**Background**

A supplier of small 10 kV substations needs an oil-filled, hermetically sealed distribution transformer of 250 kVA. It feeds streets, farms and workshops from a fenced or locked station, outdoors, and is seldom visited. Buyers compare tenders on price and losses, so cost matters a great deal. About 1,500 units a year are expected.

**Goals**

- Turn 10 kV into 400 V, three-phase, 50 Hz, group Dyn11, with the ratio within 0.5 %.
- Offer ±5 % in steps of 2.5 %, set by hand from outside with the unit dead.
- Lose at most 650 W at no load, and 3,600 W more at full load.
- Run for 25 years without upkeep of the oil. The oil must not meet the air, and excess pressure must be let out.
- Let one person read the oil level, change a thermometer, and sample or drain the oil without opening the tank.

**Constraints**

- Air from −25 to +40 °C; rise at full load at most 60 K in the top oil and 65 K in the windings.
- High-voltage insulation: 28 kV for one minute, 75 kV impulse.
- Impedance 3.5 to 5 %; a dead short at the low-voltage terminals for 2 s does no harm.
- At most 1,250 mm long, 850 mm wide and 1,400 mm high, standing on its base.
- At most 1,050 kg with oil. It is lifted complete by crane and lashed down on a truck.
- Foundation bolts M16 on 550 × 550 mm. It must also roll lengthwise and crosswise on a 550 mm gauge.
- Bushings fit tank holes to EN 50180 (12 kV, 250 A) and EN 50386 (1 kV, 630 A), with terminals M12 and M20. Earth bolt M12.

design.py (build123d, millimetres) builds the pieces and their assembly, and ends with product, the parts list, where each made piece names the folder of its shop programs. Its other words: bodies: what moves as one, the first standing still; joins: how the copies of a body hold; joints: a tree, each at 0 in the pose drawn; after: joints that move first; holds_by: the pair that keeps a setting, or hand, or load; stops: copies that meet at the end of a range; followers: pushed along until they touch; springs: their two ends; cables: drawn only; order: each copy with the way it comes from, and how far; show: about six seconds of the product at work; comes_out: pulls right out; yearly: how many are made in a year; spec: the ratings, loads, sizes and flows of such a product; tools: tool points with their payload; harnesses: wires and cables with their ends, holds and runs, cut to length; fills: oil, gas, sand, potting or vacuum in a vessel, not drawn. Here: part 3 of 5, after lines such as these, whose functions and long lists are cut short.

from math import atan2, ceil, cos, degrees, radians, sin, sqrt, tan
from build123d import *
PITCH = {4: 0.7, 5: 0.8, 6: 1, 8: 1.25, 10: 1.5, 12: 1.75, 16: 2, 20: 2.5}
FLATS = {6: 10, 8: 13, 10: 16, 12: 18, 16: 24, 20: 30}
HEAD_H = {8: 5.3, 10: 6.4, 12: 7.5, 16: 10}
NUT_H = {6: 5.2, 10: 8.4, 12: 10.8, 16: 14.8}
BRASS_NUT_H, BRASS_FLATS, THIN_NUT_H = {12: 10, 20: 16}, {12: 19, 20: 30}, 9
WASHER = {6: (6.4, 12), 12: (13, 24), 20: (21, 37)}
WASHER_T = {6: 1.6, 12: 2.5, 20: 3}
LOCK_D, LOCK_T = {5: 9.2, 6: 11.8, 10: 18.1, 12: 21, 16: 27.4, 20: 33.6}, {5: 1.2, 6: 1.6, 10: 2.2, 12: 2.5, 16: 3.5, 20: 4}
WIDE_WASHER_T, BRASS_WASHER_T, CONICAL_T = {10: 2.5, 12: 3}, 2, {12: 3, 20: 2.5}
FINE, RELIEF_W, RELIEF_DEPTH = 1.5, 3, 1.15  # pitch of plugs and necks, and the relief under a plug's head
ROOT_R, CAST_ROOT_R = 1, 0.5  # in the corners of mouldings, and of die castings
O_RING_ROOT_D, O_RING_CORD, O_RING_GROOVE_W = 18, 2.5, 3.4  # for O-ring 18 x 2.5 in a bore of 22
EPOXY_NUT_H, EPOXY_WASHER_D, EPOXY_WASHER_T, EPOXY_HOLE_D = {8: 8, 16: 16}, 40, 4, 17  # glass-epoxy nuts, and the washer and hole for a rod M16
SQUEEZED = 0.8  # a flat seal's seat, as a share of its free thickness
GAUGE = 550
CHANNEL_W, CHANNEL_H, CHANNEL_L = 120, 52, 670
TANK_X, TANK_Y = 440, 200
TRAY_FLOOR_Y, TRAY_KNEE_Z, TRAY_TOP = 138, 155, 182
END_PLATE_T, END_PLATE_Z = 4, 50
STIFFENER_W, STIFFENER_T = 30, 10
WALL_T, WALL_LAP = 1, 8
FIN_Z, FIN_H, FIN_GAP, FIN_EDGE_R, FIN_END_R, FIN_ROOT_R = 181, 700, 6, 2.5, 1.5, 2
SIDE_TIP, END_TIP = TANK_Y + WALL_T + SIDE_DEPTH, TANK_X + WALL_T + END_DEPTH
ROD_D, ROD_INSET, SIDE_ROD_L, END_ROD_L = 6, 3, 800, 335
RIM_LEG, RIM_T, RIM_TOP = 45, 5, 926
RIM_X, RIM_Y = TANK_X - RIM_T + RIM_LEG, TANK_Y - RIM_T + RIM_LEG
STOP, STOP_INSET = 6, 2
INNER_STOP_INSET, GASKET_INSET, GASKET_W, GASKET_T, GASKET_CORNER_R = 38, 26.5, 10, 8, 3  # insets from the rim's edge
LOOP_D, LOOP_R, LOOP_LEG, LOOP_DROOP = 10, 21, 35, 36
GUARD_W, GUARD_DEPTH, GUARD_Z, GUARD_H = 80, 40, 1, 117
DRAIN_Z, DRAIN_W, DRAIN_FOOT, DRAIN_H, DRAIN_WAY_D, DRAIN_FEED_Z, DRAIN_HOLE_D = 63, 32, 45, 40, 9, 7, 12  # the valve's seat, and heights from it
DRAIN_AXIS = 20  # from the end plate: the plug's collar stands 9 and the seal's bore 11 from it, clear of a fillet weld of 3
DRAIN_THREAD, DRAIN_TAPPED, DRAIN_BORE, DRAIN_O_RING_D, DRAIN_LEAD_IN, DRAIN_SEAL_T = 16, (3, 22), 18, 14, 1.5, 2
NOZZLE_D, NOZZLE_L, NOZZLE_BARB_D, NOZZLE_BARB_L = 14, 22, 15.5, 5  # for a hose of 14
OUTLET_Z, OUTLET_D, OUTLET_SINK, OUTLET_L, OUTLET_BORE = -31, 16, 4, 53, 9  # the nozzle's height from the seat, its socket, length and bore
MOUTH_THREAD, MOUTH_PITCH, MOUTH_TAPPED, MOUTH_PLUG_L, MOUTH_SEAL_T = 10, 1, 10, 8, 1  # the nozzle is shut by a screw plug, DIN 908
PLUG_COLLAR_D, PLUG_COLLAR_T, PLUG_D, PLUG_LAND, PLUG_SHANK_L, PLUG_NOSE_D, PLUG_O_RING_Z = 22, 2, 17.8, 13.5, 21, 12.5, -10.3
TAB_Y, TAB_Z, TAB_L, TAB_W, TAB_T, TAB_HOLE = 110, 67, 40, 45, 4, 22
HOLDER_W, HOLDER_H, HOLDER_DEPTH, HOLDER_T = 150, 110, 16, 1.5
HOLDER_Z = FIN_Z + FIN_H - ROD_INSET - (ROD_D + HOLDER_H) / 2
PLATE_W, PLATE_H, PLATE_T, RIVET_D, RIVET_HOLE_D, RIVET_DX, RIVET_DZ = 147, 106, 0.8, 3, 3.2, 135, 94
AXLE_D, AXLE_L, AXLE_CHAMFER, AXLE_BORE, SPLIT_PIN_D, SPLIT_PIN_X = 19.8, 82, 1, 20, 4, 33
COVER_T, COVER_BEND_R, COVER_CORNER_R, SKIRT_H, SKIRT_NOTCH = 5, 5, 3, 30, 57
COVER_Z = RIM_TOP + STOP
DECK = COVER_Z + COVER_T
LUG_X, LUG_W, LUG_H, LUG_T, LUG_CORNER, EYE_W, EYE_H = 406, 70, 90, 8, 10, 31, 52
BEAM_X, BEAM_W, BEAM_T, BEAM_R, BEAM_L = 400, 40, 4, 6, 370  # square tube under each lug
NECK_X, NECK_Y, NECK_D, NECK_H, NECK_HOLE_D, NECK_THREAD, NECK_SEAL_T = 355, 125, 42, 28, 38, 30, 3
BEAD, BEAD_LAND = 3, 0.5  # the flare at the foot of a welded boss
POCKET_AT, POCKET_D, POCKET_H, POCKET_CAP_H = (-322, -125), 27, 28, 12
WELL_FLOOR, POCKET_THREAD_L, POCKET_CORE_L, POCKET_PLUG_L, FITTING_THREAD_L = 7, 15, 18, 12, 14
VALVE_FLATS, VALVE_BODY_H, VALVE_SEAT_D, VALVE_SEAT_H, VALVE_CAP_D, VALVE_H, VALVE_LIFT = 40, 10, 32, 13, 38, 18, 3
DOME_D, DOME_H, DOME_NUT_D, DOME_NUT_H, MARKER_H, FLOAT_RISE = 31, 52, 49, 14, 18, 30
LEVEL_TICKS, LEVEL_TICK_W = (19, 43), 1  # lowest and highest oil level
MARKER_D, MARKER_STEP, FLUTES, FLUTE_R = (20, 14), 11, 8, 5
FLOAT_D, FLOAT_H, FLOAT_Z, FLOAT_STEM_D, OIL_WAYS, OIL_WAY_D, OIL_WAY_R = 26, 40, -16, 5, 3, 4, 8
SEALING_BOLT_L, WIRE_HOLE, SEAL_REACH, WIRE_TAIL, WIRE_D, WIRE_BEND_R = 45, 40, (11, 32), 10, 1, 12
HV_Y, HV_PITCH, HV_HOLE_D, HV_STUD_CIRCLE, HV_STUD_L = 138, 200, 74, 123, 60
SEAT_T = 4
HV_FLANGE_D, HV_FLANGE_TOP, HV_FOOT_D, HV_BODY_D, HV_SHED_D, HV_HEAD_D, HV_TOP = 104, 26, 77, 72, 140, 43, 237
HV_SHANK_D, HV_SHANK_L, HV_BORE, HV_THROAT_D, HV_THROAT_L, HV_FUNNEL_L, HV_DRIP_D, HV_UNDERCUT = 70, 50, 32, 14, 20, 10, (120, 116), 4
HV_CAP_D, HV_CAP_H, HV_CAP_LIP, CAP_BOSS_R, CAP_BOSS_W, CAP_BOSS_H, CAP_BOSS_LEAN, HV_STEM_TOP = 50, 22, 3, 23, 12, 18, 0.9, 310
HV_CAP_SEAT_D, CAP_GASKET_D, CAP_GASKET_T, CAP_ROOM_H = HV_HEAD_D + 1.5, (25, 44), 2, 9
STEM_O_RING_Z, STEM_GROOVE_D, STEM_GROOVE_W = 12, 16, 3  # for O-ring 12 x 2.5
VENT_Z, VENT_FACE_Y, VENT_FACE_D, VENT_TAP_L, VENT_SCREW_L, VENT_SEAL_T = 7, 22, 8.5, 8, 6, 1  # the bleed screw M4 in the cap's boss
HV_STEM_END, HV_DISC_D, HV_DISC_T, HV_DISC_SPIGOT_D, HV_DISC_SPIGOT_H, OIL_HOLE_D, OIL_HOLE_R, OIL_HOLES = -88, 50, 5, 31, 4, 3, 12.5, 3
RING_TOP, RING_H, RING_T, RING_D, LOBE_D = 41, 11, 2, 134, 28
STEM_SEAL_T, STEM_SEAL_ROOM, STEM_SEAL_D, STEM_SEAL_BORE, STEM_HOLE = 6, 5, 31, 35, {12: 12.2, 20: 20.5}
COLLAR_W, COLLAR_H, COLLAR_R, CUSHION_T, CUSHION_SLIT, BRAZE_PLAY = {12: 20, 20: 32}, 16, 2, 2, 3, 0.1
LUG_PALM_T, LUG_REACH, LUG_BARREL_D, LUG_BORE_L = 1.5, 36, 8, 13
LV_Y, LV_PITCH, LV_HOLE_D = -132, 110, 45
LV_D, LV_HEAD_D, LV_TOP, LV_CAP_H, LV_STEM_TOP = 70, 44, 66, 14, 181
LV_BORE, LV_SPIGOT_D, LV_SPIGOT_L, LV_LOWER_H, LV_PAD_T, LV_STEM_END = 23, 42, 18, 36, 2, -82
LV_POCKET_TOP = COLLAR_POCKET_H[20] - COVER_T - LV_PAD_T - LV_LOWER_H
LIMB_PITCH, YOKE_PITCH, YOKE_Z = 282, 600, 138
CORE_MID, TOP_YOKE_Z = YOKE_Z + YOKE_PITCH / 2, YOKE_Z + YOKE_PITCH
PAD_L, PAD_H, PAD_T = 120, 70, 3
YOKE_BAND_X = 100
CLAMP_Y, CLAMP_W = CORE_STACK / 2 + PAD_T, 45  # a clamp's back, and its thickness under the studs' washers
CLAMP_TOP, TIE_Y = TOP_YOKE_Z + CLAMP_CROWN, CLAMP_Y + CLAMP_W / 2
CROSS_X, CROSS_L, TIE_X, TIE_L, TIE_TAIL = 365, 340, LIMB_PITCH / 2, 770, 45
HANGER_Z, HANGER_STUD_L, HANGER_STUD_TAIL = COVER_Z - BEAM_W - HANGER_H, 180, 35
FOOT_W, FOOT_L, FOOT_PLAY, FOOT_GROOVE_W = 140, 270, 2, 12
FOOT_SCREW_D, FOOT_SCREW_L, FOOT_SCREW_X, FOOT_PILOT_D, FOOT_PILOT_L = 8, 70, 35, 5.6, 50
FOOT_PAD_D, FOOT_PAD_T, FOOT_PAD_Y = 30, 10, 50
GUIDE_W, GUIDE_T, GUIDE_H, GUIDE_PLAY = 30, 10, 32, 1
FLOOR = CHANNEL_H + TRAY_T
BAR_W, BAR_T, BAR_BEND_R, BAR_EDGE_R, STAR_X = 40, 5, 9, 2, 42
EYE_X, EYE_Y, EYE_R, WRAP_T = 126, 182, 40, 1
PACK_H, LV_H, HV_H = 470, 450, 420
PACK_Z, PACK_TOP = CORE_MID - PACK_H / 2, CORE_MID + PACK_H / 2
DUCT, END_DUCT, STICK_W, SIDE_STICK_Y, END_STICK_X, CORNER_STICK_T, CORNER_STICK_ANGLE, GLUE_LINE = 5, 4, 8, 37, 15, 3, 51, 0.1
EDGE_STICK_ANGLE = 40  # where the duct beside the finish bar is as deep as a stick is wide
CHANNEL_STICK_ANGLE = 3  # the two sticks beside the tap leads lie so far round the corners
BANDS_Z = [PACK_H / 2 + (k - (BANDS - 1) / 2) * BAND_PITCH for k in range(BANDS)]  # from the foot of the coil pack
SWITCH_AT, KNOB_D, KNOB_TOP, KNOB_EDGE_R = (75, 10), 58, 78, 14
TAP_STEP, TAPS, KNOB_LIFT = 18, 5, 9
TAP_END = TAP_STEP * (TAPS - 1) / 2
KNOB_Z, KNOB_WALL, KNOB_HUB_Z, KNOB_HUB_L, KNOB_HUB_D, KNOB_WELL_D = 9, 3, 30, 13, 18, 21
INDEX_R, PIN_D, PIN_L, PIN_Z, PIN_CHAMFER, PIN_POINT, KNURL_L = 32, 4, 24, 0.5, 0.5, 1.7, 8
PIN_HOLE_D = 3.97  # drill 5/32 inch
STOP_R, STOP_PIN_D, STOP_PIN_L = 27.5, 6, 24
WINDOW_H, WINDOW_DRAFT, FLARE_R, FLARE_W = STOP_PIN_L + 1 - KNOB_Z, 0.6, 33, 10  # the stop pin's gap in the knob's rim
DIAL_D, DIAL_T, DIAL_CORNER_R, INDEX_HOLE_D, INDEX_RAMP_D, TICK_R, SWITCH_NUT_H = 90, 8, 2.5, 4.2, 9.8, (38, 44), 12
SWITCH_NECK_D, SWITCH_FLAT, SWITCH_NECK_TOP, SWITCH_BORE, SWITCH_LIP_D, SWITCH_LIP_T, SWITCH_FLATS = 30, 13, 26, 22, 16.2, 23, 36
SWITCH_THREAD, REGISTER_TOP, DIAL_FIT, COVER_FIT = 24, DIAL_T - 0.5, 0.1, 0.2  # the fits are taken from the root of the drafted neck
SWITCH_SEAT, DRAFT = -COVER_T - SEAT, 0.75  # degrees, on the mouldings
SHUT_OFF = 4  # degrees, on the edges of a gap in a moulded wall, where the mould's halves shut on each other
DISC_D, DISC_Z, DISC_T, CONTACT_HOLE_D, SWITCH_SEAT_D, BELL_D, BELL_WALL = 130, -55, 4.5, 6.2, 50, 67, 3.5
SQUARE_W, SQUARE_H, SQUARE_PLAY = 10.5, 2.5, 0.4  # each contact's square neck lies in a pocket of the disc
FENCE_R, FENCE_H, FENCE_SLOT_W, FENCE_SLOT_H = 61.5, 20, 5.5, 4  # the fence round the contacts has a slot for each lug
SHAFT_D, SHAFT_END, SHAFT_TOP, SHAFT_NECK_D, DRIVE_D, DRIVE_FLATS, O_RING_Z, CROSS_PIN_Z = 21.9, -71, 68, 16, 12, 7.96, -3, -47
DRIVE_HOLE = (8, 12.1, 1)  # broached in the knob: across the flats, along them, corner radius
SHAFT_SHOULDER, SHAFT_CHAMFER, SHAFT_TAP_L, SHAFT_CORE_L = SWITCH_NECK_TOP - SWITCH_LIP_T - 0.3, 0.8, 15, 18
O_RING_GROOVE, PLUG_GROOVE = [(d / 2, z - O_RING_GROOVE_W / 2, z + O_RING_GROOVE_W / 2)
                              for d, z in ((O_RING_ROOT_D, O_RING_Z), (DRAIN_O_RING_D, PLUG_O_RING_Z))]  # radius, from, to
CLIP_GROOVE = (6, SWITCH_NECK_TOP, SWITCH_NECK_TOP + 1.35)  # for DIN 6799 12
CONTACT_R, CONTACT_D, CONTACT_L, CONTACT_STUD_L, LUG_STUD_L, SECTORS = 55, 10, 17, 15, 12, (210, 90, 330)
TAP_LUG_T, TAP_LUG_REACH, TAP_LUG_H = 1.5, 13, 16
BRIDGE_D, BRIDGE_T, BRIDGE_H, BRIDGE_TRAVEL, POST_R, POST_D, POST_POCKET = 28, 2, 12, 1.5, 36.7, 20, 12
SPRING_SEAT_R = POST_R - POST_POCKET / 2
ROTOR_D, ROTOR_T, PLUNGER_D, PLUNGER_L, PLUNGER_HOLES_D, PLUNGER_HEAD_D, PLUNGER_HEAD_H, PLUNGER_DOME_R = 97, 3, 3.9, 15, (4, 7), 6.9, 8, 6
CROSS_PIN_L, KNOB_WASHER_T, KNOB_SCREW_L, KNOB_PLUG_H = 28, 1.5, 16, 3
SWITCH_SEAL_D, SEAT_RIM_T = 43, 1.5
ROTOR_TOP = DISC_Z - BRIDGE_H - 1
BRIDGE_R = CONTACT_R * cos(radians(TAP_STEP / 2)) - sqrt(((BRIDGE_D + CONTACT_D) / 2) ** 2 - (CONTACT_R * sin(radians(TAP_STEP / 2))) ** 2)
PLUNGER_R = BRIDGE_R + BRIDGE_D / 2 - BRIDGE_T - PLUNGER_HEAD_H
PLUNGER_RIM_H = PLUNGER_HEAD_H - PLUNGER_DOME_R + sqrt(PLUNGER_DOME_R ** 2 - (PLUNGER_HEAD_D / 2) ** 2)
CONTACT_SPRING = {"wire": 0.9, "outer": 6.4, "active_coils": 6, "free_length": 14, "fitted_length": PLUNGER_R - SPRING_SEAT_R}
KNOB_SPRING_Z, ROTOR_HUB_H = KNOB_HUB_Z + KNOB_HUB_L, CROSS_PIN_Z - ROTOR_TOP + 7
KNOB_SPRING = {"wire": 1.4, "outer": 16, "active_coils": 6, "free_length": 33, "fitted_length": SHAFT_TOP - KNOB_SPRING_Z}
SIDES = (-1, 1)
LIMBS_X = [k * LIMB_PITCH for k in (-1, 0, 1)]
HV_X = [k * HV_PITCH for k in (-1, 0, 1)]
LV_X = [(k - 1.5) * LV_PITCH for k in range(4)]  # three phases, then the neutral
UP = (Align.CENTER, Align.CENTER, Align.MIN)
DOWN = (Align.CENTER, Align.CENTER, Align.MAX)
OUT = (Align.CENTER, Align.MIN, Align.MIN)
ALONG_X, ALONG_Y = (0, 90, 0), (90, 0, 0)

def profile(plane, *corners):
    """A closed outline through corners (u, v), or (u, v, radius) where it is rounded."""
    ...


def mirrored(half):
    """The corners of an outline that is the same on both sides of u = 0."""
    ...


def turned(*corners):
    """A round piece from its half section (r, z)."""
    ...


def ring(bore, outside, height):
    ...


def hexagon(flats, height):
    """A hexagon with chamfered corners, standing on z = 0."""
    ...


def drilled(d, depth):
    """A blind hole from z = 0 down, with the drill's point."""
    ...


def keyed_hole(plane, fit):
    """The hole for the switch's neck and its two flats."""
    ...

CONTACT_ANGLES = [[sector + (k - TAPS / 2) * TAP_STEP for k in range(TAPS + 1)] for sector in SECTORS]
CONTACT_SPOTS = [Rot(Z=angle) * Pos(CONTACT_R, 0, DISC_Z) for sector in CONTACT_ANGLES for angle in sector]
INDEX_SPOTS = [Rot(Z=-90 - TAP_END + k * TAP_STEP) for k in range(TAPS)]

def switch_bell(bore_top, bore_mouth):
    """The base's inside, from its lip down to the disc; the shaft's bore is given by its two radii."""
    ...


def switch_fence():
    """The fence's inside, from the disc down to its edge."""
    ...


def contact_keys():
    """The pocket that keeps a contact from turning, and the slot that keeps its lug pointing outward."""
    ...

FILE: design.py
def switch_body(bore_top, bore_mouth, *nose):
    """The base with a nose of the given corners. Under the nose, the neck's two flats key it to the cover and to the dial."""
    neck, top, lean = SWITCH_NECK_D / 2, DISC_Z + DISC_T, (REGISTER_TOP - SWITCH_SEAT) * tan(radians(DRAFT))
    r = SWITCH_SEAT_D / 2
    rim = [(r, SWITCH_SEAT), (r - 0.1, -COVER_T), (r - SEAT_RIM_T, -COVER_T), (r - SEAT_RIM_T - 0.1, SWITCH_SEAT, ROOT_R / 2)]
    keys = contact_keys()
    flat = [(SWITCH_FLAT, SWITCH_SEAT, ROOT_R), (neck + 2, SWITCH_SEAT), (neck + 2, REGISTER_TOP), (SWITCH_FLAT - lean, REGISTER_TOP)]
    with BuildPart() as piece:
        revolve(profile(Plane.XZ, *switch_bell(bore_top, bore_mouth), *switch_fence(), (DISC_D / 2, DISC_Z - FENCE_H), (DISC_D / 2 - 0.4, top, 2 * ROOT_R),
                        (BELL_D / 2, top, 2 * ROOT_R), *rim, (neck, SWITCH_SEAT, ROOT_R), (neck - lean, REGISTER_TOP), *nose), Axis.Z)
        for s in SIDES:
            extrude(profile(Plane.XZ, *[(s * x, *rest) for x, *rest in flat]), SWITCH_FLAT, both=True, mode=Mode.SUBTRACT)
        with Locations(*CONTACT_SPOTS):
            Hole(CONTACT_HOLE_D / 2)
            add(keys, mode=Mode.SUBTRACT)
    return piece.part


def make_switch_base():
    """The rim round its seat lands on the cover when the gasket is squeezed. The thread on its nose is cut after moulding."""
    crest, root, relief = SWITCH_THREAD / 2, SWITCH_THREAD / 2 - RELIEF_DEPTH, REGISTER_TOP + RELIEF_W
    return switch_body(SWITCH_BORE / 2, SWITCH_BORE / 2, (root, REGISTER_TOP), (root, relief), (crest, relief), (crest, SWITCH_NECK_TOP - RELIEF_DEPTH), (root, SWITCH_NECK_TOP))


def make_switch_gasket():
    return ring(SWITCH_NECK_D + 2 * ROOT_R, SWITCH_SEAL_D, SEAT_T)


def make_switch_nut():
    with BuildPart() as piece:
        add(hexagon(SWITCH_FLATS, SWITCH_NUT_H))
        Hole(SWITCH_THREAD / 2)
    return piece.part


def dial_hole():
    """Milled, with 0.2 of play a side on the moulded neck."""
    with BuildSketch() as hole:
        add(keyed_hole(Plane.XY, DIAL_FIT))
        fillet(hole.vertices(), DIAL_CORNER_R)
    return hole.sketch


def make_dial():
    """The countersinks nearly meet, and lead the index pin into the nearer tap; between two taps the knob stands 7.5 mm high."""
    with BuildPart() as piece:
        Cylinder(DIAL_D / 2, DIAL_T, align=UP)
        extrude(dial_hole(), DIAL_T, mode=Mode.SUBTRACT)
        with Locations(*INDEX_SPOTS):
            with Locations((INDEX_R, 0, DIAL_T)):
                CounterSinkHole(INDEX_HOLE_D / 2, INDEX_RAMP_D / 2, counter_sink_angle=90)
            with Locations((sum(TICK_R) / 2, 0, DIAL_T)):
                Box(TICK_R[1] - TICK_R[0], 0.3, 0.3, align=DOWN, mode=Mode.SUBTRACT)  # tick
        with Locations((0, STOP_R)):
            Hole(STOP_PIN_D / 2)
    return piece.part

def shaft_steps():
    """The shaft's outside, from its top down, without the grooves."""
    r, neck, drive, c = SHAFT_D / 2, SHAFT_NECK_D / 2, DRIVE_D / 2, SHAFT_CHAMFER
    return [(drive, SHAFT_TOP), (drive, KNOB_HUB_Z), (neck, KNOB_HUB_Z), (neck, SHAFT_SHOULDER), (r - c, SHAFT_SHOULDER), (r, SHAFT_SHOULDER - 2 * c)]


def make_switch_shaft():
    r, c = SHAFT_D / 2, SHAFT_CHAMFER
    with BuildPart() as piece:
        revolve(profile(Plane.XZ, (0, SHAFT_TOP), *shaft_steps(), (r, SHAFT_END + c), (r - c, SHAFT_END), (0, SHAFT_END)), Axis.Z)
        for radius, low, high in (O_RING_GROOVE, CLIP_GROOVE):
            revolve(profile(Plane.XZ, (radius, low), (r, low), (r, high), (radius, high)), Axis.Z, mode=Mode.SUBTRACT)
        with Locations(*[(s * (DRIVE_FLATS + DRIVE_D) / 2, 0, KNOB_HUB_Z) for s in SIDES]):
            Box(DRIVE_D, DRIVE_D, SHAFT_TOP, align=UP, mode=Mode.SUBTRACT)
        with Locations((0, 0, SHAFT_TOP)):  # tapped M5
            add(drilled(5 - PITCH[5], SHAFT_CORE_L), mode=Mode.SUBTRACT)
            Hole(5 / 2, SHAFT_TAP_L)
        with Locations((0, 0, CROSS_PIN_Z)):
            Cylinder(PIN_D / 2, 2 * SHAFT_D, rotation=ALONG_Y, mode=Mode.SUBTRACT)
    return piece.part


def drive_plate_body():
    """Its face is z = 0. A hollow post stands inside each contact ring, with 2 mm of play all round, so that the ring finds its own seat on two contacts."""
    hub = SWITCH_BORE / 2 + 3
    with BuildPart() as piece:
        revolve(profile(Plane.XZ, (0, -ROTOR_T), (ROTOR_D / 2, -ROTOR_T), (ROTOR_D / 2 - 0.1, 0), (hub + 0.5, 0, 1), (hub, ROTOR_HUB_H), (0, ROTOR_HUB_H)), Axis.Z)
        with BuildSketch(), PolarLocations(POST_R, len(SECTORS), SECTORS[1]):
            Circle(POST_D / 2)
        extrude(amount=BRIDGE_H - 0.5, taper=DRAFT)
        with BuildSketch(), PolarLocations(POST_R, len(SECTORS), SECTORS[1]):
            RectangleRounded(POST_POCKET, POST_POCKET, 2 * ROOT_R)
        extrude(amount=BRIDGE_H, taper=-DRAFT, mode=Mode.SUBTRACT)
        floor = piece.edges().filter_by_position(Axis.Z, 0, 0)
        fillet(floor.filter_by(lambda edge: hub + 5 < (edge @ 0.5).length < ROTOR_D / 2 - 1), ROOT_R / 2)
    return piece.part


def make_drive_plate():
    """A post's outer wall guides the plunger's head, 3 mm from its tip, and its inner wall the shank, so that the plunger can't cock."""
    with BuildPart() as piece:
        add(drive_plate_body())
        Hole(SWITCH_BORE / 2)
        with Locations((0, 0, BRIDGE_H / 2)), PolarLocations(POST_R, len(SECTORS), SECTORS[1]):
            for d, way in zip(PLUNGER_HOLES_D, (DOWN, UP)):
                Cylinder(d / 2, POST_D / 2, rotation=ALONG_X, align=way, mode=Mode.SUBTRACT)
        with Locations((0, 0, CROSS_PIN_Z - ROTOR_TOP)):
            Cylinder(PIN_D / 2, 2 * SHAFT_D, rotation=ALONG_Y, mode=Mode.SUBTRACT)
    return piece.part


def contact_body():
    """A fixed contact's half section, from its lower shoulder to its square neck."""
    r = CONTACT_D / 2
    return [(r - 0.3, -CONTACT_L), (r, 0.3 - CONTACT_L), (r, 0)]


def make_fixed_contact():
    """Its studs are M6. The upper one, at 1.5 N m, only holds the square neck in its pocket; the lower one takes the lug of a tap lead, at 3 N m."""
    end = -CONTACT_L - LUG_STUD_L
    with BuildPart() as piece:
        revolve(profile(Plane.XZ, (0, end), (2.4, end), (3, end + 0.6), (3, -CONTACT_L), *contact_body(), (3, 0), (3, CONTACT_STUD_L - 0.6), (2.4, CONTACT_STUD_L),
                        (0, CONTACT_STUD_L)), Axis.Z)
        Box(SQUARE_W, SQUARE_W, SQUARE_H, align=UP)
    return piece.part


def make_contact_ring():
    return ring(BRIDGE_D - 2 * BRIDGE_T, BRIDGE_D, BRIDGE_H)


def make_contact_plunger():
    """Its head is domed, so that the ring rolls on it and sheds no copper into the oil."""
    r, head, length = PLUNGER_D / 2, PLUNGER_HEAD_D / 2, PLUNGER_L
    with BuildPart() as piece:
        with BuildSketch(Plane.XZ):
            with BuildLine():
                Polyline((0, PLUNGER_HEAD_H), (0, -length), (r - 0.5, -length), (r, 0.5 - length), (r, 0), (head, 0), (head, PLUNGER_RIM_H))
                RadiusArc((0, PLUNGER_HEAD_H), (head, PLUNGER_RIM_H), PLUNGER_DOME_R)
            make_face()
        revolve()
    return piece.part


def coil_spring(sizes):  # drawn as the tube that its coils fill
    return ring(sizes["outer"] - 2 * sizes["wire"], sizes["outer"], sizes["fitted_length"])


def make_contact_spring():
    return coil_spring(CONTACT_SPRING)


def make_knob_spring():
    return coil_spring(KNOB_SPRING)


def knob_hollow():
    """The knob's inside, from the hub's face round to the rim."""
    r, wall = KNOB_D / 2, KNOB_WALL
    return [(KNOB_HUB_D / 2, KNOB_HUB_Z), (KNOB_HUB_D / 2 + 0.2, KNOB_SPRING_Z - wall, ROOT_R), (8.5 + wall, KNOB_SPRING_Z - wall, ROOT_R),
            (KNOB_WELL_D / 2 + wall, KNOB_TOP - wall, 1), (r - 0.5 - wall, KNOB_TOP - wall, KNOB_EDGE_R - wall), (r + 0.7 - wall, KNOB_Z)]


def knob_window():
    """The stop pin nests in the round ends of this gap in the rim. Outside the pin's seats, the edges are flared."""
    with BuildPart() as gap:
        for radius, width, draft in ((STOP_R, STOP_PIN_D, WINDOW_DRAFT), (FLARE_R, FLARE_W, SHUT_OFF)):
            with BuildSketch(Plane.XY.offset(KNOB_Z)):
                with BuildLine() as path:
                    CenterArc((0, 0), radius, 90 - TAP_END, 2 * TAP_END)
                SlotArc(path.edge(), width + 2 * (STOP_PIN_L - KNOB_Z) * tan(radians(draft)))
            extrude(amount=WINDOW_H, taper=draft)
    return gap.part


def knob_body():
    r, well, step = KNOB_D / 2, KNOB_WELL_D / 2, SHAFT_TOP - KNOB_LIFT
    with BuildPart() as piece:
        revolve(profile(Plane.XZ, (r + 0.5, KNOB_Z), (r - 0.5, KNOB_TOP, KNOB_EDGE_R), (well, KNOB_TOP), (well, KNOB_TOP - KNOB_PLUG_H), (well - 0.25, step), (8.8, step), (8.5, KNOB_SPRING_Z),
                        (0, KNOB_SPRING_Z), (0, KNOB_HUB_Z), *knob_hollow()), Axis.Z)
        # the pointer carries the index pin
        extrude(profile(Plane.XY.offset(KNOB_Z), *mirrored([(0.8, -INDEX_R - 6), (4.2, -INDEX_R - 1.5, 2), (4.2, 1.5 - r)])), PIN_Z + PIN_L - KNOB_Z, taper=DRAFT)
        add(knob_window(), mode=Mode.SUBTRACT)
    return piece.part


def make_tap_knob():
    """Lifted against its spring, it takes its pin out of the dial and can be turned."""
    with BuildPart() as piece:
        add(knob_body())
        with BuildSketch(Plane.XY.offset(KNOB_HUB_Z)):
            RectangleRounded(*DRIVE_HOLE)
        extrude(amount=KNOB_HUB_L, mode=Mode.SUBTRACT)
        with Locations((0, -INDEX_R)):
            Hole(PIN_HOLE_D / 2)
    return piece.part


def make_index_pin():
    """Its upper end is diamond-knurled to 4.3, and is pressed hot into the knob, so that the plastic flows into the knurl."""
    with BuildPart() as piece:
        Cylinder(PIN_D / 2, PIN_L, align=UP)  # the knurl isn't drawn
        chamfer(piece.edges().sort_by(Axis.Z)[0], PIN_POINT)
        chamfer(piece.edges().sort_by(Axis.Z)[-1], PIN_CHAMFER)
    return piece.part


# ---------------------------------------------------------------- bought parts

def bolt(d, length):
    with BuildPart() as piece:
        Cylinder(d / 2, length, align=DOWN)
        chamfer(piece.edges().sort_by(Axis.Z)[0], 0.6)
        add(hexagon(FLATS[d], HEAD_H[d]))
    return piece.part


def make_sealing_bolt():
    with BuildPart() as piece:
        add(bolt(10, SEALING_BOLT_L))
        with Locations((0, 0, -WIRE_HOLE)):
            Cylinder(1, 12, rotation=ALONG_Y, mode=Mode.SUBTRACT)
    return piece.part


def nut(d, height=None, flats=None):
    with BuildPart() as piece:
        add(hexagon(flats or FLATS[d], height or NUT_H[d]))
        Hole(d / 2)
    return piece.part


def washer(d):
    return ring(*WASHER[d], WASHER_T[d])


def lock_washer(d):
    with BuildPart() as piece:
        add(ring(d + 0.4, LOCK_D[d], LOCK_T[d]))
        Box(1, LOCK_D[d], LOCK_T[d], align=OUT, mode=Mode.SUBTRACT)
    return piece.part


def threaded_rod(d, length):
    return turned((0, -length), (d / 2 - 0.6, -length), (d / 2, 0.6 - length), (d / 2, 0), (0, 0))


def make_foot_screw():
    r, length = FOOT_SCREW_D / 2, FOOT_SCREW_L
    return turned((0, -length), (0.3, -length), (r, 2.4 * r - length), (r, -r), (2 * r, 0), (0, 0))


def make_nozzle_plug():
    with BuildPart() as piece:
        add(threaded_rod(MOUTH_THREAD, MOUTH_PLUG_L))
        Cylinder(NOZZLE_D / 2, 3, align=UP)
        with BuildSketch(Plane.XY.offset(3)):
            RegularPolygon(5 / 2, 6, major_radius=False)
        extrude(amount=-5, mode=Mode.SUBTRACT)
    return piece.part


def spring_pin(d, length):
    with BuildPart() as piece:
        Cylinder(d / 2, length, align=UP)
        chamfer(piece.edges().filter_by(GeomType.CIRCLE), d / 10)
        Hole(0.3 * d)
        Box(d / 20, d, length, align=OUT, mode=Mode.SUBTRACT)
    return piece.part


def make_stop_pin():
    with BuildPart() as piece:
        Cylinder(STOP_PIN_D / 2, STOP_PIN_L, align=UP)
        chamfer(piece.edges().filter_by(GeomType.CIRCLE), STOP_PIN_D / 10)
    return piece.part


def make_weld_stud():
    return turned((0, 0), (7.5, 0), (5, BEAD), (5, HV_STUD_L - 0.6), (4.4, HV_STUD_L), (0, HV_STUD_L))


def make_rivet():
    grip = PLATE_T + HOLDER_T
    with BuildPart() as piece:
        with BuildSketch(Plane.XZ):
            with BuildLine():
                Polyline((2.6, 0), (RIVET_D / 2, 0), (RIVET_D / 2, -grip), (2.6, -grip))
                RadiusArc((2.6, -grip), (0, -grip - 1.8), 2.8)
                Line((0, -grip - 1.8), (0, 1.8))
                RadiusArc((0, 1.8), (2.6, 0), 2.8)
            make_face()
        revolve()
    return piece.part


def make_split_pin():
    """Along y through the axle, with its eye toward -y and its legs spread."""
    r, w = AXLE_D / 2, 1.4
    leg = [(w, -r - 2), (w, r + 0.3), (8, r + 2.5), (7.5, r + 3.8)]
    with BuildPart() as piece:
        extrude(profile(Plane.XY, *leg, (0, r + 1.4), *[(-x, y) for x, y in reversed(leg)]), 1.2, both=True)
        with Locations((0, -r - 4.2)):
            Cylinder(3.7, 2.4)
            Hole(3.7 - w)
    return piece.part


def make_relief_valve():
    with BuildPart() as piece:
        with BuildSketch():
            RegularPolygon(VALVE_FLATS / 2, 8, major_radius=False)
        extrude(amount=VALVE_BODY_H)
        Cylinder(VALVE_SEAT_D / 2, VALVE_SEAT_H, align=UP)
        Cylinder(NECK_THREAD / 2, FITTING_THREAD_L, align=DOWN)
        Hole(10)
        with Locations((0, 0, -FITTING_THREAD_L)):
            Box(22, 9, 12, align=UP)  # the stem's guide
        Hole(2.6)
    return piece.part


def make_relief_cap():
    collar, r = -FITTING_THREAD_L - VALVE_LIFT, VALVE_CAP_D / 2
    return turned((0, collar - 3), (5, collar - 3), (5, collar), (2.5, collar), (2.5, VALVE_SEAT_H), (r, VALVE_SEAT_H, 1), (r, VALVE_H, 1.5), (0, VALVE_H))


def make_level_indicator():
    end, grip, dome, roof = -FITTING_THREAD_L, DOME_NUT_D / 2, DOME_D / 2, MARKER_H + FLOAT_RISE
    with BuildPart() as piece:
        revolve(profile(Plane.XZ, (2.7, end), (NECK_THREAD / 2, end), (NECK_THREAD / 2, 0), (NECK_D / 2, 0), (NECK_D / 2, 2), (grip, 2), (grip, DOME_NUT_H, 1),
                        (dome, DOME_NUT_H), (dome - 0.5, DOME_H, 4), (0, DOME_H), (0, roof), (dome - 3, roof), (dome - 3, 0), (2.7, 0)), Axis.Z)
        with Locations((0, 0, 2)), PolarLocations(grip + FLUTE_R / 2, FLUTES):
            Cylinder(FLUTE_R, DOME_NUT_H, align=UP, mode=Mode.SUBTRACT)  # finger flutes
        with PolarLocations(OIL_WAY_R, OIL_WAYS):
            Cylinder(OIL_WAY_D / 2, FITTING_THREAD_L, align=DOWN, mode=Mode.SUBTRACT)
        with Locations(*[(0, 0, z) for z in LEVEL_TICKS]), PolarLocations(dome, 4):
            Box(2 * LEVEL_TICK_W, DOME_D, LEVEL_TICK_W, mode=Mode.SUBTRACT)
    return piece.part


def make_level_float():
    top, r, rod, (foot, tip) = FLOAT_Z - FLOAT_RISE, FLOAT_D / 2, FLOAT_STEM_D / 2, (d / 2 for d in MARKER_D)
    return turned((0, top - FLOAT_H), (r, top - FLOAT_H, 4), (r, top, 4), (rod, top), (rod, 0), (foot, 0), (foot, MARKER_STEP), (tip, MARKER_STEP), (tip, MARKER_H, 1.5), (0, MARKER_H))


def make_lead_seal():
    with BuildPart() as piece:
        Cylinder(5.5, 5, rotation=ALONG_X)
        fillet(piece.edges().filter_by(GeomType.CIRCLE), 1.5)
        Cylinder(0.6, 12, rotation=ALONG_Y, mode=Mode.SUBTRACT)
    return piece.part


def make_cable_lug():
    """Lug M12, with its barrel toward +x."""
    with BuildPart() as piece:
        Cylinder(11, LUG_PALM_T, align=UP)
        Box(22, 6, LUG_PALM_T, align=(Align.MIN, Align.CENTER, Align.MIN))
        Hole(6.5)
        with Locations((LUG_REACH, 0, LUG_PALM_T / 2)):
            Cylinder(LUG_BARREL_D / 2, 18, rotation=ALONG_X, align=DOWN)
            Cylinder(2.75, LUG_BORE_L, rotation=ALONG_X, align=DOWN, mode=Mode.SUBTRACT)
    return piece.part


def make_tap_lug():
    """Lug M6, with its barrel bent up beside the nut."""
    with BuildPart() as piece:
        Cylinder(5.5, TAP_LUG_T, align=UP)
        Box(TAP_LUG_REACH, 5, TAP_LUG_T, align=(Align.MIN, Align.CENTER, Align.MIN))
        Hole(WASHER[6][0] / 2)
        with Locations((TAP_LUG_REACH, 0, TAP_LUG_H)):
            Cylinder(2.75, TAP_LUG_H, align=DOWN)
            Hole(1.75, 9)
    return piece.part


def make_o_ring(bore):
    with BuildPart() as piece:
        Torus((bore + O_RING_CORD) / 2, O_RING_CORD / 2)
    return piece.part


def make_e_clip():
    with BuildPart() as piece:
        add(ring(12, 23, 1.3))
        Box(12, 10.2, 1.3, align=(Align.MIN, Align.CENTER, Align.MIN), mode=Mode.SUBTRACT)
    return piece.part


def make_knob_screw():
    return turned((0, -KNOB_SCREW_L), (1.9, -KNOB_SCREW_L), (2.5, 0.6 - KNOB_SCREW_L), (2.5, 0), (4.75, 0), (4.75, 3.7, 2), (0, 3.7))


def make_bleed_screw():
    with BuildPart() as piece:
        revolve(profile(Plane.XZ, (0, -VENT_SCREW_L), (1.55, -VENT_SCREW_L), (2, 0.45 - VENT_SCREW_L), (2, 0), (3.5, 0), (3.5, 2.6, 0.6), (0, 2.6)), Axis.Z)
        with Locations((0, 0, 2.6)):
            Box(7, 1.2, 1.1, align=DOWN, mode=Mode.SUBTRACT)
    return piece.part


def make_knob_plug():
    """A barb runs round its skirt."""
    r = KNOB_WELL_D / 2
    return turned((r - 1.2, -KNOB_PLUG_H), (r - 0.2, -KNOB_PLUG_H), (r + 0.35, -KNOB_PLUG_H / 2), (r + 0.1, -KNOB_PLUG_H / 2), (r + 0.1, 0),
                  (r + 1.7, 0), (r + 1.2, 1), (0, 1), (0, -0.5), (r - 1.2, -0.5))


# ---------------------------------------------------------------- places, joins and order

PLACES, JOINS = {}, []
X, Y, Z = Vector(1, 0, 0), Vector(0, 1, 0), Vector(0, 0, 1)
FLIP, TO_FRONT, TO_BACK, TO_RIGHT = Rot(X=180), Rot(X=90), Rot(X=-90), Rot(Y=90)
LONG_SIDES, SHORT_SIDES = (Rot(Z=180), Rot()), (Rot(Z=90), Rot(Z=-90))  # turn +y to the front and back, to the left and right


def place(piece, *spots):
    """Notes where copies of a piece stand, and gives their names."""
    known = PLACES.setdefault(piece, [])
    known += spots
    return [f"{piece}-{k + 1}" for k in range(len(known) - len(spots), len(known))]


def join(how, these, those):
    """Joins the copies pair by pair; each of the second list takes an equal share of the first."""
    JOINS.extend([copy, those[k * len(those) // len(these)], how] for k, copy in enumerate(these))


def put(copies, way=None, travel=60, then=()):
    """A step of the order; then: further moves on the way out of a recess."""
    if then:
        return {"put": copies, "path": [[round(v, 3) for v in move] for move in (way * travel, *then)]}
    return {"put": copies} if way is None else {"put": copies, "from": [round(v, 6) for v in way], "travel": travel}


def wound(copies):
    return {"put": copies, "in_place": "wound"}


def group(name, steps, way=None, travel=60):
    return [{"group": name, "steps": steps}, put([f"@{name}"], way, travel)]


def axis_of(spot):
    return spot.z_axis.direction


def point(spot):
    return [round(v, 3) for v in spot.position]


def stack(seats, *layers, travel=40, then=()):
    """Washers, nuts and the like, (piece, height), one on the other along +z of seats that face one way."""
    steps, height = [], 0
    for piece, thickness in layers:
        steps.append(put(place(piece, *[seat * Pos(Z=height) for seat in seats]), axis_of(seats[0]), travel, then))
        height += thickness
    return steps


def plain(d):
    return f"Washer M{d}", WASHER_T[d]


def lock(d):
    return f"Lock washer M{d}", LOCK_T[d]


def steel_nut(d):
    return f"Nut M{d}", NUT_H[d]


def brass_nut(d):
    return f"Brass nut M{d}", BRASS_NUT_H[d]


def bolted(seats, grip, d, length, under_head=(), under_nut=(), head_way=(), nut_way=()):
    """Bolts whose heads bear on the seats, with their nuts beyond the grip."""
    return [*stack(seats, *under_head, (f"Bolt M{d}x{length}", 0), travel=length + 2, then=head_way),
            *stack([seat * Pos(Z=-grip) * FLIP for seat in seats], *under_nut, steel_nut(d), travel=length - grip + 1, then=nut_way)]


def squeezed(spot, free, seat=None):
    """A flat seal, at its free thickness, lies in the middle of its seat."""
    return spot * Pos(Z=((seat or SQUEEZED * free) - free) / 2)


# Tank: MIG welded (the stainless tab with 309L wire), leak-tested and painted as one. Each wall is lapped on the tray and the rim, with a tight seam outside
# and a second one inside, from fin to fin, which takes the fins' load at their ends; only the walls' outer seams have their beads drawn
CORNERS = [Vector(sx, sy) for sy in SIDES for sx in SIDES]
channels = place("Base channel", *[Pos(s * GAUGE / 2) for s in SIDES])
tray = place("Tray", Pos(Z=CHANNEL_H))
end_plates = place("Drain end plate", Pos(END_PLATE_T / 2 - TANK_X, 0, END_PLATE_Z)) + place("End plate", Pos(TANK_X - END_PLATE_T / 2, 0, END_PLATE_Z))
stiffeners = place("End stiffener", *[Pos(s * (TANK_X - END_PLATE_T - STIFFENER_W / 2), 0, FIN_Z - WALL_LAP) for s in SIDES])
posts = place("Corner post", *[Pos(c.X * TANK_X, c.Y * TANK_Y, TRAY_TOP) * Rot(Z=degrees(atan2(-c.Y, -c.X)) - 45) for c in CORNERS])
side_walls = place("Side wall", *[side * Pos(0, TANK_Y, FIN_Z - WALL_LAP) for side in LONG_SIDES])
end_walls = place("End wall", *[side * Pos(0, TANK_X, FIN_Z - WALL_LAP) for side in SHORT_SIDES])
RODS = (Pos(0, -ROD_INSET, FIN_Z - ROD_D / 2), Pos(0, ROD_D / 2, FIN_Z + FIN_H - ROD_INSET))  # under the fin tips, and before their tops
side_rods = place("Side fin rod", *[side * Pos(Y=SIDE_TIP) * rod for side in LONG_SIDES for rod in RODS])
end_rods = place("End fin rod", *[side * Pos(Y=END_TIP) * rod for side in SHORT_SIDES for rod in RODS])
side_rims = place("Side rim", *[side * Pos(0, TANK_Y - RIM_T, RIM_TOP) for side in LONG_SIDES])
end_rims = place("End rim", *[side * Pos(0, TANK_X - RIM_T, RIM_TOP) for side in SHORT_SIDES])
side_stops = place("Side stop bar", *[side * Pos(0, RIM_Y - STOP_INSET - STOP / 2, RIM_TOP) for side in LONG_SIDES])
end_stops = place("End stop bar", *[side * Pos(0, RIM_X - STOP_INSET - STOP / 2, RIM_TOP) for side in SHORT_SIDES])
inner_side_stops = place("Inner side stop bar", *[side * Pos(0, RIM_Y - INNER_STOP_INSET - STOP / 2, RIM_TOP) for side in LONG_SIDES])
inner_end_stops = place("Inner end stop bar", *[side * Pos(0, RIM_X - INNER_STOP_INSET - STOP / 2, RIM_TOP) for side in SHORT_SIDES])
loops = place("Lashing loop", *[Pos(c.X * (TANK_X + LOOP_D / 2), c.Y * (TANK_Y + LOOP_D / 2), RIM_TOP - RIM_T - LOOP_D / 2) * Rot(Z=degrees(atan2(c.Y, c.X)) - 45) for c in CORNERS])
DRAIN = Pos(-TANK_X - DRAIN_AXIS, 0, DRAIN_Z)
OUTLET = DRAIN * Pos(0, DRAIN_W / 2 - OUTLET_SINK, OUTLET_Z) * TO_BACK
drain_socket, drain_nozzle = place("Drain socket", DRAIN), place("Drain nozzle", OUTLET)
guides = place("Foot guide", *[side * Pos(LIMB_PITCH + FOOT_W / 2 + GUIDE_PLAY, s * FOOT_PAD_Y, FLOOR) for side in LONG_SIDES for s in SIDES])
guard = place("Drain guard", Pos(-TANK_X, 0, GUARD_Z))
earth_tab = place("Earth tab", Pos(-TANK_X, TAB_Y, TAB_Z))
HOLDER = Pos(0, -SIDE_TIP - HOLDER_DEPTH, HOLDER_Z)
holder = place("Plate holder", HOLDER)
join("weld", channels + guides + end_plates + stiffeners + side_walls, tray)
join("weld", stiffeners, end_plates)
join("weld", end_walls, end_plates)
join("weld", posts, 2 * end_plates)
join("weld", posts, side_walls)
join("weld", posts, 2 * end_walls)
join("weld", posts, side_rims)
join("weld", 2 * end_walls, side_walls)
join("weld", side_rods + end_rods, side_walls + end_walls)
join("weld", side_rims + end_rims, side_walls + end_walls)
join("weld", 2 * end_rims, side_rims)
join("weld", side_stops + end_stops, side_rims + end_rims)
join("weld", inner_side_stops + inner_end_stops, side_rims + end_rims)
join("weld", loops, side_rims)
join("weld", loops, 2 * end_rims)
join("weld", drain_socket + guard + earth_tab, end_plates[:1])
join("weld", drain_nozzle, drain_socket)
join("weld", holder, side_rods[1:2])
tank_steps = [
    put(channels), put(tray, Z), put(guides, Z, 150), put(end_plates[:1], -X), put(end_plates[1:], X), put(stiffeners, Z),
    *group("drain valve", [put(drain_socket), put(drain_nozzle, Y)], -X), put(guard + earth_tab, -X), put(posts, Z),
    put(side_walls[:1], -Y), put(side_walls[1:], Y), put(end_walls[:1], -X), put(end_walls[1:], X), put(side_rims, Z), put(end_rims, Z),
    put(inner_side_stops, Z), put(inner_end_stops, Z), put(side_stops, Z), put(end_stops, Z),
    put(side_rods[:2], -Y), put(side_rods[2:], Y), put(end_rods[:2], -X), put(end_rods[2:], X), put(holder, -Y),
    *[put([loop], corner.normalized(), 100) for loop, corner in zip(loops, CORNERS)]]
drain_plug = place("Drain plug", DRAIN * Pos(Z=DRAIN_H)) + place("Drain O ring", DRAIN * Pos(Z=DRAIN_H + PLUG_O_RING_Z))
MOUTH = OUTLET * Pos(Z=OUTLET_L)
OVER_GUARD = GUARD_Z + GUARD_H + 1 - DRAIN_Z
tank_fittings = [
    put(place("Drain gasket", squeezed(DRAIN, DRAIN_SEAL_T)), Z, OVER_GUARD, [X * -150]),
    {"group": "drain plug", "steps": [put(drain_plug[:1]), put(drain_plug[1:], -Z)]}, put(["@drain plug"], Z, OVER_GUARD, [X * -150]),
    *stack([MOUTH], ("Nozzle seal", MOUTH_SEAL_T), ("Nozzle plug", 0)),
    *bolted([Pos(-TANK_X - TAB_HOLE, TAB_Y, TAB_Z + TAB_T)], TAB_T, 12, 35, [plain(12)], [plain(12), lock(12)]),
    put(place("Rating plate", HOLDER * TO_FRONT), -Y),
    put(place("Rivet", *[HOLDER * TO_FRONT * Pos(sx * RIVET_DX / 2, sz * RIVET_DZ / 2, PLATE_T) for sx in SIDES for sz in SIDES]), -Y)]

# Cover: lugs, bosses, beams and hangers are MIG welded, the slit fillers with 309L wire, and the studs are arc-stud welded
HV = [Pos(x, HV_Y, DECK) for x in HV_X]
LV = [Pos(x, LV_Y, DECK) for x in LV_X]
SWITCH = Pos(*SWITCH_AT, DECK)
VALVE, INDICATOR = Pos(-NECK_X, NECK_Y), Pos(NECK_X, -NECK_Y)
STUDS = [Rot(Z=45 + 90 * k) * Pos(HV_STUD_CIRCLE / 2) for k in range(4)]
HANGERS = [Pos(s * BEAM_X) * side * Pos(0, TIE_Y, HANGER_Z) for s in SIDES for side in LONG_SIDES]
cover = place("Cover", Pos(Z=DECK))
on_cover = [*place("Slit filler", *[Pos(x + LV_PITCH / 2, LV_Y, DECK) for x in LV_X[:3]]), *place("Lifting lug", *[Pos(s * LUG_X, 0, DECK) for s in SIDES]),
            *place("Neck", VALVE * Pos(Z=DECK), INDICATOR * Pos(Z=DECK)), *place("Thermometer pocket", Pos(*POCKET_AT, DECK)), *place("Weld stud", *[hv * stud for hv in HV for stud in STUDS])]
hangers = place("Hanger", *HANGERS)
beams = place("Lifting beam", *[Pos(s * BEAM_X, 0, COVER_Z - BEAM_W / 2) for s in SIDES])
join("weld", on_cover + beams, cover)
join("weld", hangers, beams)
cover_steps = [put(cover), put(on_cover, Z, 100), put(beams, -Z), put(hangers, -Z)]


def fit_stems(side, seats, pocket_top, length):
    """Each stem goes up from the oil side, with its collar silver-brazed on in a length jig, until that lies in its pocket."""
    steps = []
    for seat in seats:
        under = seat * Pos(Z=pocket_top - CUSHION_T)
        rod, collar, cushion = place(f"{side} stem", seat), place(f"{side} stem collar", under * FLIP), place(f"{side} collar cushion", under)
        join("solder", collar, rod)  # silver-brazed with a torch
        steps += group(rod[0], [put(rod), put(collar, Z, length), put(cushion, Z, length)], -Z, length)
    return steps


# HV bushings: the ring goes over the flange from below, the claws are slipped in, and all is lowered on the studs
cover_steps.append(put(place("HV gasket", *[squeezed(hv, SEAT_T) for hv in HV]), Z, 80))

for number, hv in enumerate(HV, 1):
    cover_steps += group(f"HV bushing {number}", [
        put(place("HV insulator", hv)), put(place("Clamp ring", hv * Pos(Z=RING_TOP) * Rot(Z=45)), -Z, 120),
        *[{"put": place("Claw", hv * stud * Pos(Z=HV_FLANGE_TOP)), "from": list(stud.x_axis.direction), "travel": 50, "aside": {f"Clamp ring-{number}": [0, 0, 15]}} for stud in STUDS]], Z, 120)
HEADS = [hv * Pos(Z=HV_TOP) for hv in HV]
cover_steps += [
    *[step for stud in STUDS for step in stack([hv * stud * Pos(Z=RING_TOP) for hv in HV], steel_nut(10), travel=22, then=[stud.x_axis.direction * 30, Z * 200])],
    *fit_stems("HV", HV, HV_TOP - HV_THROAT_L, HV_STEM_TOP - HV_STEM_END), put(place("HV cap gasket", *[squeezed(head, CAP_GASKET_T) for head in HEADS]), Z, 90)]
for number, head in enumerate(HEADS, 1):  # a thin sleeve takes the O-ring over the thread
    cover_steps += group(f"HV cap {number}", [put(place("HV cap", head)), put(place("HV stem seal", head * Pos(Z=STEM_O_RING_Z)), Z)], Z, 90)
# The cap's nut, at 12 N m, clamps only the porcelain's head; the nut under the end disc is run up by hand, and is locked by the lugs' nut
cover_steps += [
    *stack([head * Pos(Z=HV_CAP_H) * Rot(Z=45) for head in HEADS], brass_nut(12), brass_nut(12), *2 * [("Brass washer M12", BRASS_WASHER_T)], lock(12), brass_nut(12), travel=90),
    *stack([head * Pos(0, VENT_FACE_Y, VENT_Z) * TO_BACK for head in HEADS], ("Bleed seal", VENT_SEAL_T), ("Bleed screw", 0)),
    put(place("HV end disc", *[hv * Pos(Z=-HV_SHANK_L) for hv in HV]), -Z), *stack([hv * Pos(Z=-HV_SHANK_L - HV_DISC_T) * FLIP for hv in HV], brass_nut(12))]

# LV bushings: the stem draws the two porcelains together on the cover
lv_washer = ("Brass washer M20", WASHER_T[20])
cover_steps += [
    put(place("LV gasket", *[squeezed(lv, SEAT_T) for lv in LV]), Z), put(place("LV insulator", *LV), Z),
    put(place("LV cushion", *[lv * Pos(Z=-COVER_T - LV_PAD_T) for lv in LV]), -Z), put(place("LV lower insulator", *[lv * Pos(Z=-COVER_T - LV_PAD_T) for lv in LV]), -Z),
    *fit_stems("LV", LV, LV_POCKET_TOP, LV_STEM_TOP - LV_STEM_END),
    put(place("LV stem seal", *[squeezed(lv * Pos(Z=LV_TOP), STEM_SEAL_T, STEM_SEAL_ROOM) for lv in LV]), Z, 130),
    *stack([lv * Pos(Z=LV_TOP) for lv in LV], ("LV cap", LV_CAP_H), brass_nut(20), brass_nut(20), lv_washer, lv_washer, lock(20), brass_nut(20),
           *2 * [("Thin brass nut M20", THIN_NUT_H)], travel=130)]

# Tap switch
CONTACTS = [[SWITCH * Rot(Z=angle) * Pos(CONTACT_R, 0, DISC_Z) for angle in sector] for sector in CONTACT_ANGLES]
TAP_LUGS = [[contact * Pos(Z=-CONTACT_L) * FLIP for contact in sector] for sector in CONTACTS]
BRIDGES = [SWITCH * Rot(Z=sector) * Pos(Z=ROTOR_TOP) for sector in SECTORS]
rings = place("Contact ring", *[bridge * Pos(BRIDGE_R) for bridge in BRIDGES])
plungers = place("Contact plunger", *[bridge * Pos(PLUNGER_R, 0, BRIDGE_H / 2) * TO_RIGHT for bridge in BRIDGES])
contact_springs = place("Contact spring", *[bridge * Pos(SPRING_SEAT_R, 0, BRIDGE_H / 2) * TO_RIGHT for bridge in BRIDGES])
contacts = place("Fixed contact", *sum(CONTACTS, []))
shaft, drive_plate = place("Switch shaft", SWITCH), place("Drive plate", SWITCH * Pos(Z=ROTOR_TOP))
cross_pin = place("Cross pin", SWITCH * Pos(0, CROSS_PIN_L / 2, CROSS_PIN_Z) * TO_FRONT)
o_ring, e_clip = place("Shaft O ring", SWITCH * Pos(Z=O_RING_Z)), place("Shaft clip", SWITCH * Pos(Z=SWITCH_NECK_TOP))
dial, knob, knob_plug = place("Dial", SWITCH), place("Tap knob", SWITCH), place("Knob plug", SWITCH * Pos(Z=KNOB_TOP))
index_pin, stop_pin = place("Index pin", SWITCH * Pos(0, -INDEX_R, PIN_Z)), place("Stop pin", SWITCH * Pos(0, STOP_R))
knob_spring = place("Knob spring", SWITCH * Pos(Z=KNOB_SPRING_Z))
join("press", cross_pin, shaft)  # the bell keeps it from walking out
join("weld", stop_pin, dial)
join("press", index_pin + knob_plug, knob)
rotor_steps = [put(shaft), put(drive_plate, -Z), put(cross_pin, -Y), put(o_ring, Z, 80),
               *[put([copy], bridge.x_axis.direction, 40) for copies in (contact_springs, plungers) for copy, bridge in zip(copies, BRIDGES)], put(rings, Z, 30)]
cover_steps += [
    *group("tap switch", [put(place("Switch base", SWITCH)), put(contacts, -Z), *stack([spot * Pos(Z=DISC_T) for spot in sum(CONTACTS, [])], plain(6), lock(6), steel_nut(6), travel=20),
                          *group("rotor", rotor_steps, -Z, 160), put(place("Switch gasket", squeezed(SWITCH * Pos(Z=SWITCH_SEAT), SEAT_T)), Z, 80)], -Z, 100),
    *group("dial", [put(dial), put(stop_pin, Z)], Z, 80), put(place("Switch nut", SWITCH * Pos(Z=DIAL_T)), Z, 70), put(e_clip, -X, 30),
    *group("knob", [put(knob), put(index_pin, -Z)], Z, 80), put(knob_spring, Z),
    *stack([SWITCH * Pos(Z=SHAFT_TOP)], ("Knob washer", KNOB_WASHER_T), lock(5), ("Knob screw", 0)), put(knob_plug, Z)]

# Core: stacked sheet by sheet in its lower clamps; each limb and yoke is put as one piece
YOKES = (Pos(Z=YOKE_Z), Pos(Z=TOP_YOKE_Z) * FLIP)
yokes = place("Yoke", *YOKES)
outer_limbs = place("Outer limb", *[side * Pos(LIMB_PITCH, 0, CORE_MID) for side in LONG_SIDES])
limbs = [outer_limbs[0], *place("Middle limb", Pos(Z=CORE_MID)), outer_limbs[1]]
bands = place("Limb band", *[Pos(x, 0, PACK_Z + z) for x in LIMBS_X for z in BANDS_Z])
join("glue", 2 * limbs, yokes)  # the clamps press the laps, and the edges of the sheets are bonded with epoxy varnish
join("tie", bands, limbs)
epoxy_nuts = [("Epoxy washer M16", EPOXY_WASHER_T), *2 * [("Epoxy nut M16", EPOXY_NUT_H[16])]]  # the second nut locks the first


def clamped(piece, yoke, ways):
    """A yoke is banded, and two padded clamps are drawn on to it by a stud at each end, with 3 kN."""
    z, yoke_bands = YOKES[yoke].position.Z, place("Yoke band", *[YOKES[yoke] * Pos(s * YOKE_BAND_X) * TO_RIGHT for s in SIDES])
    join("tie", yoke_bands, [yokes[yoke]])
    steps = [wound(yoke_bands)]
    for side, way in zip(LONG_SIDES, ways):
        pads, clamp = place("Yoke pad", *[side * Pos(x, CLAMP_Y - PAD_T / 2, z) for x in LIMBS_X]), place(piece, side * Pos(0, CLAMP_Y, z))
        join("glue", pads, clamp)
        steps += [put(pads, way, 150), put(clamp, way, 170)]
    steps.append(put(place("Clamp stud", *[Pos(s * CROSS_X, -CROSS_L / 2, z) * TO_FRONT for s in SIDES]), -Y, CROSS_L + 20))
    for side in LONG_SIDES:
        steps += stack([side * Pos(s * CROSS_X, -CLAMP_Y - CLAMP_W, z) * TO_FRONT for s in SIDES], *epoxy_nuts, travel=60)
    return steps


def corner_centre(ducts):
    """The centre of a layer's rounded corner."""
    return EYE_X / 2 - EYE_R, EYE_Y / 2 - EYE_R + ducts * END_DUCT


def sticks(pack, layer):
    """The sticks of a duct that runs all round on a layer: on its sides, at its corners and at its ends. In front, the inner duct passes over the finish bar."""
    (dx, dy), r = corner_centre(layer[2]), EYE_R + layer[1]
    flat = Pos(r + DUCT / 2)
    angle, front = (45, flat) if layer[3] else (EDGE_STICK_ANGLE, Pos(r + STICK_W / 2) * Rot(Z=90))
    spots = [*[Pos(c.X * dx, c.Y * SIDE_STICK_Y) * Rot(Z=90 - 90 * c.X) * flat for c in CORNERS],
             *[Pos(s * dx, -dy - layer[3]) * Rot(Z=s * (90 - angle) - 90) * front for s in SIDES], *[Pos(s * dx, dy) * Rot(Z=90 - 45 * s) * flat for s in SIDES],
             Pos(Y=-dy - BAR_T) * Rot(Z=-90) * flat, Pos(Y=dy) * Rot(Z=90) * flat]
    return place("Duct stick", *[pack * spot for spot in spots])


def end_sticks(pack, layer, channel=False):
    """The sticks of the two end ducts under a layer; channel: the rear ones stand apart for the tap leads."""
    (dx, dy), r, slant = corner_centre(layer[2]), EYE_R + layer[0], radians(CORNER_STICK_ANGLE)
    middle, dy = pack * Pos(Y=-layer[3] / 2), dy + layer[3] / 2
    ends = [middle * Pos(c.X * END_STICK_X, c.Y * (dy + r - END_DUCT / 2)) * Rot(Z=90) for c in CORNERS]
    if channel:
        ends[2:] = [middle * Pos(s * dx, dy) * Rot(Z=90 - s * CHANNEL_STICK_ANGLE) * Pos(r - END_DUCT / 2) for s in SIDES]
    corners = [middle * Pos(c.X * dx, c.Y * dy) * Rot(Z=degrees(atan2(c.Y * sin(slant), c.X * cos(slant)))) * Pos(r - GLUE_LINE - CORNER_STICK_T / 2) for c in CORNERS]
    return place("End stick", *ends) + place("Corner stick", *corners)


def ringed_coil(name, limb_x, height, *sections):
    """A coil, and the end rings under and over each of its sections."""
    coil = place(name, Pos(limb_x, 0, CORE_MID - height / 2))
    rings = [copy for section in sections for copy in place(f"{section} end ring", Pos(limb_x, 0, PACK_Z), Pos(limb_x, 0, CORE_MID + height / 2))]
    join("glue", rings, coil)
    return coil, rings


def slid_in(copies):
    return put(copies, -Z, PACK_H + 10)
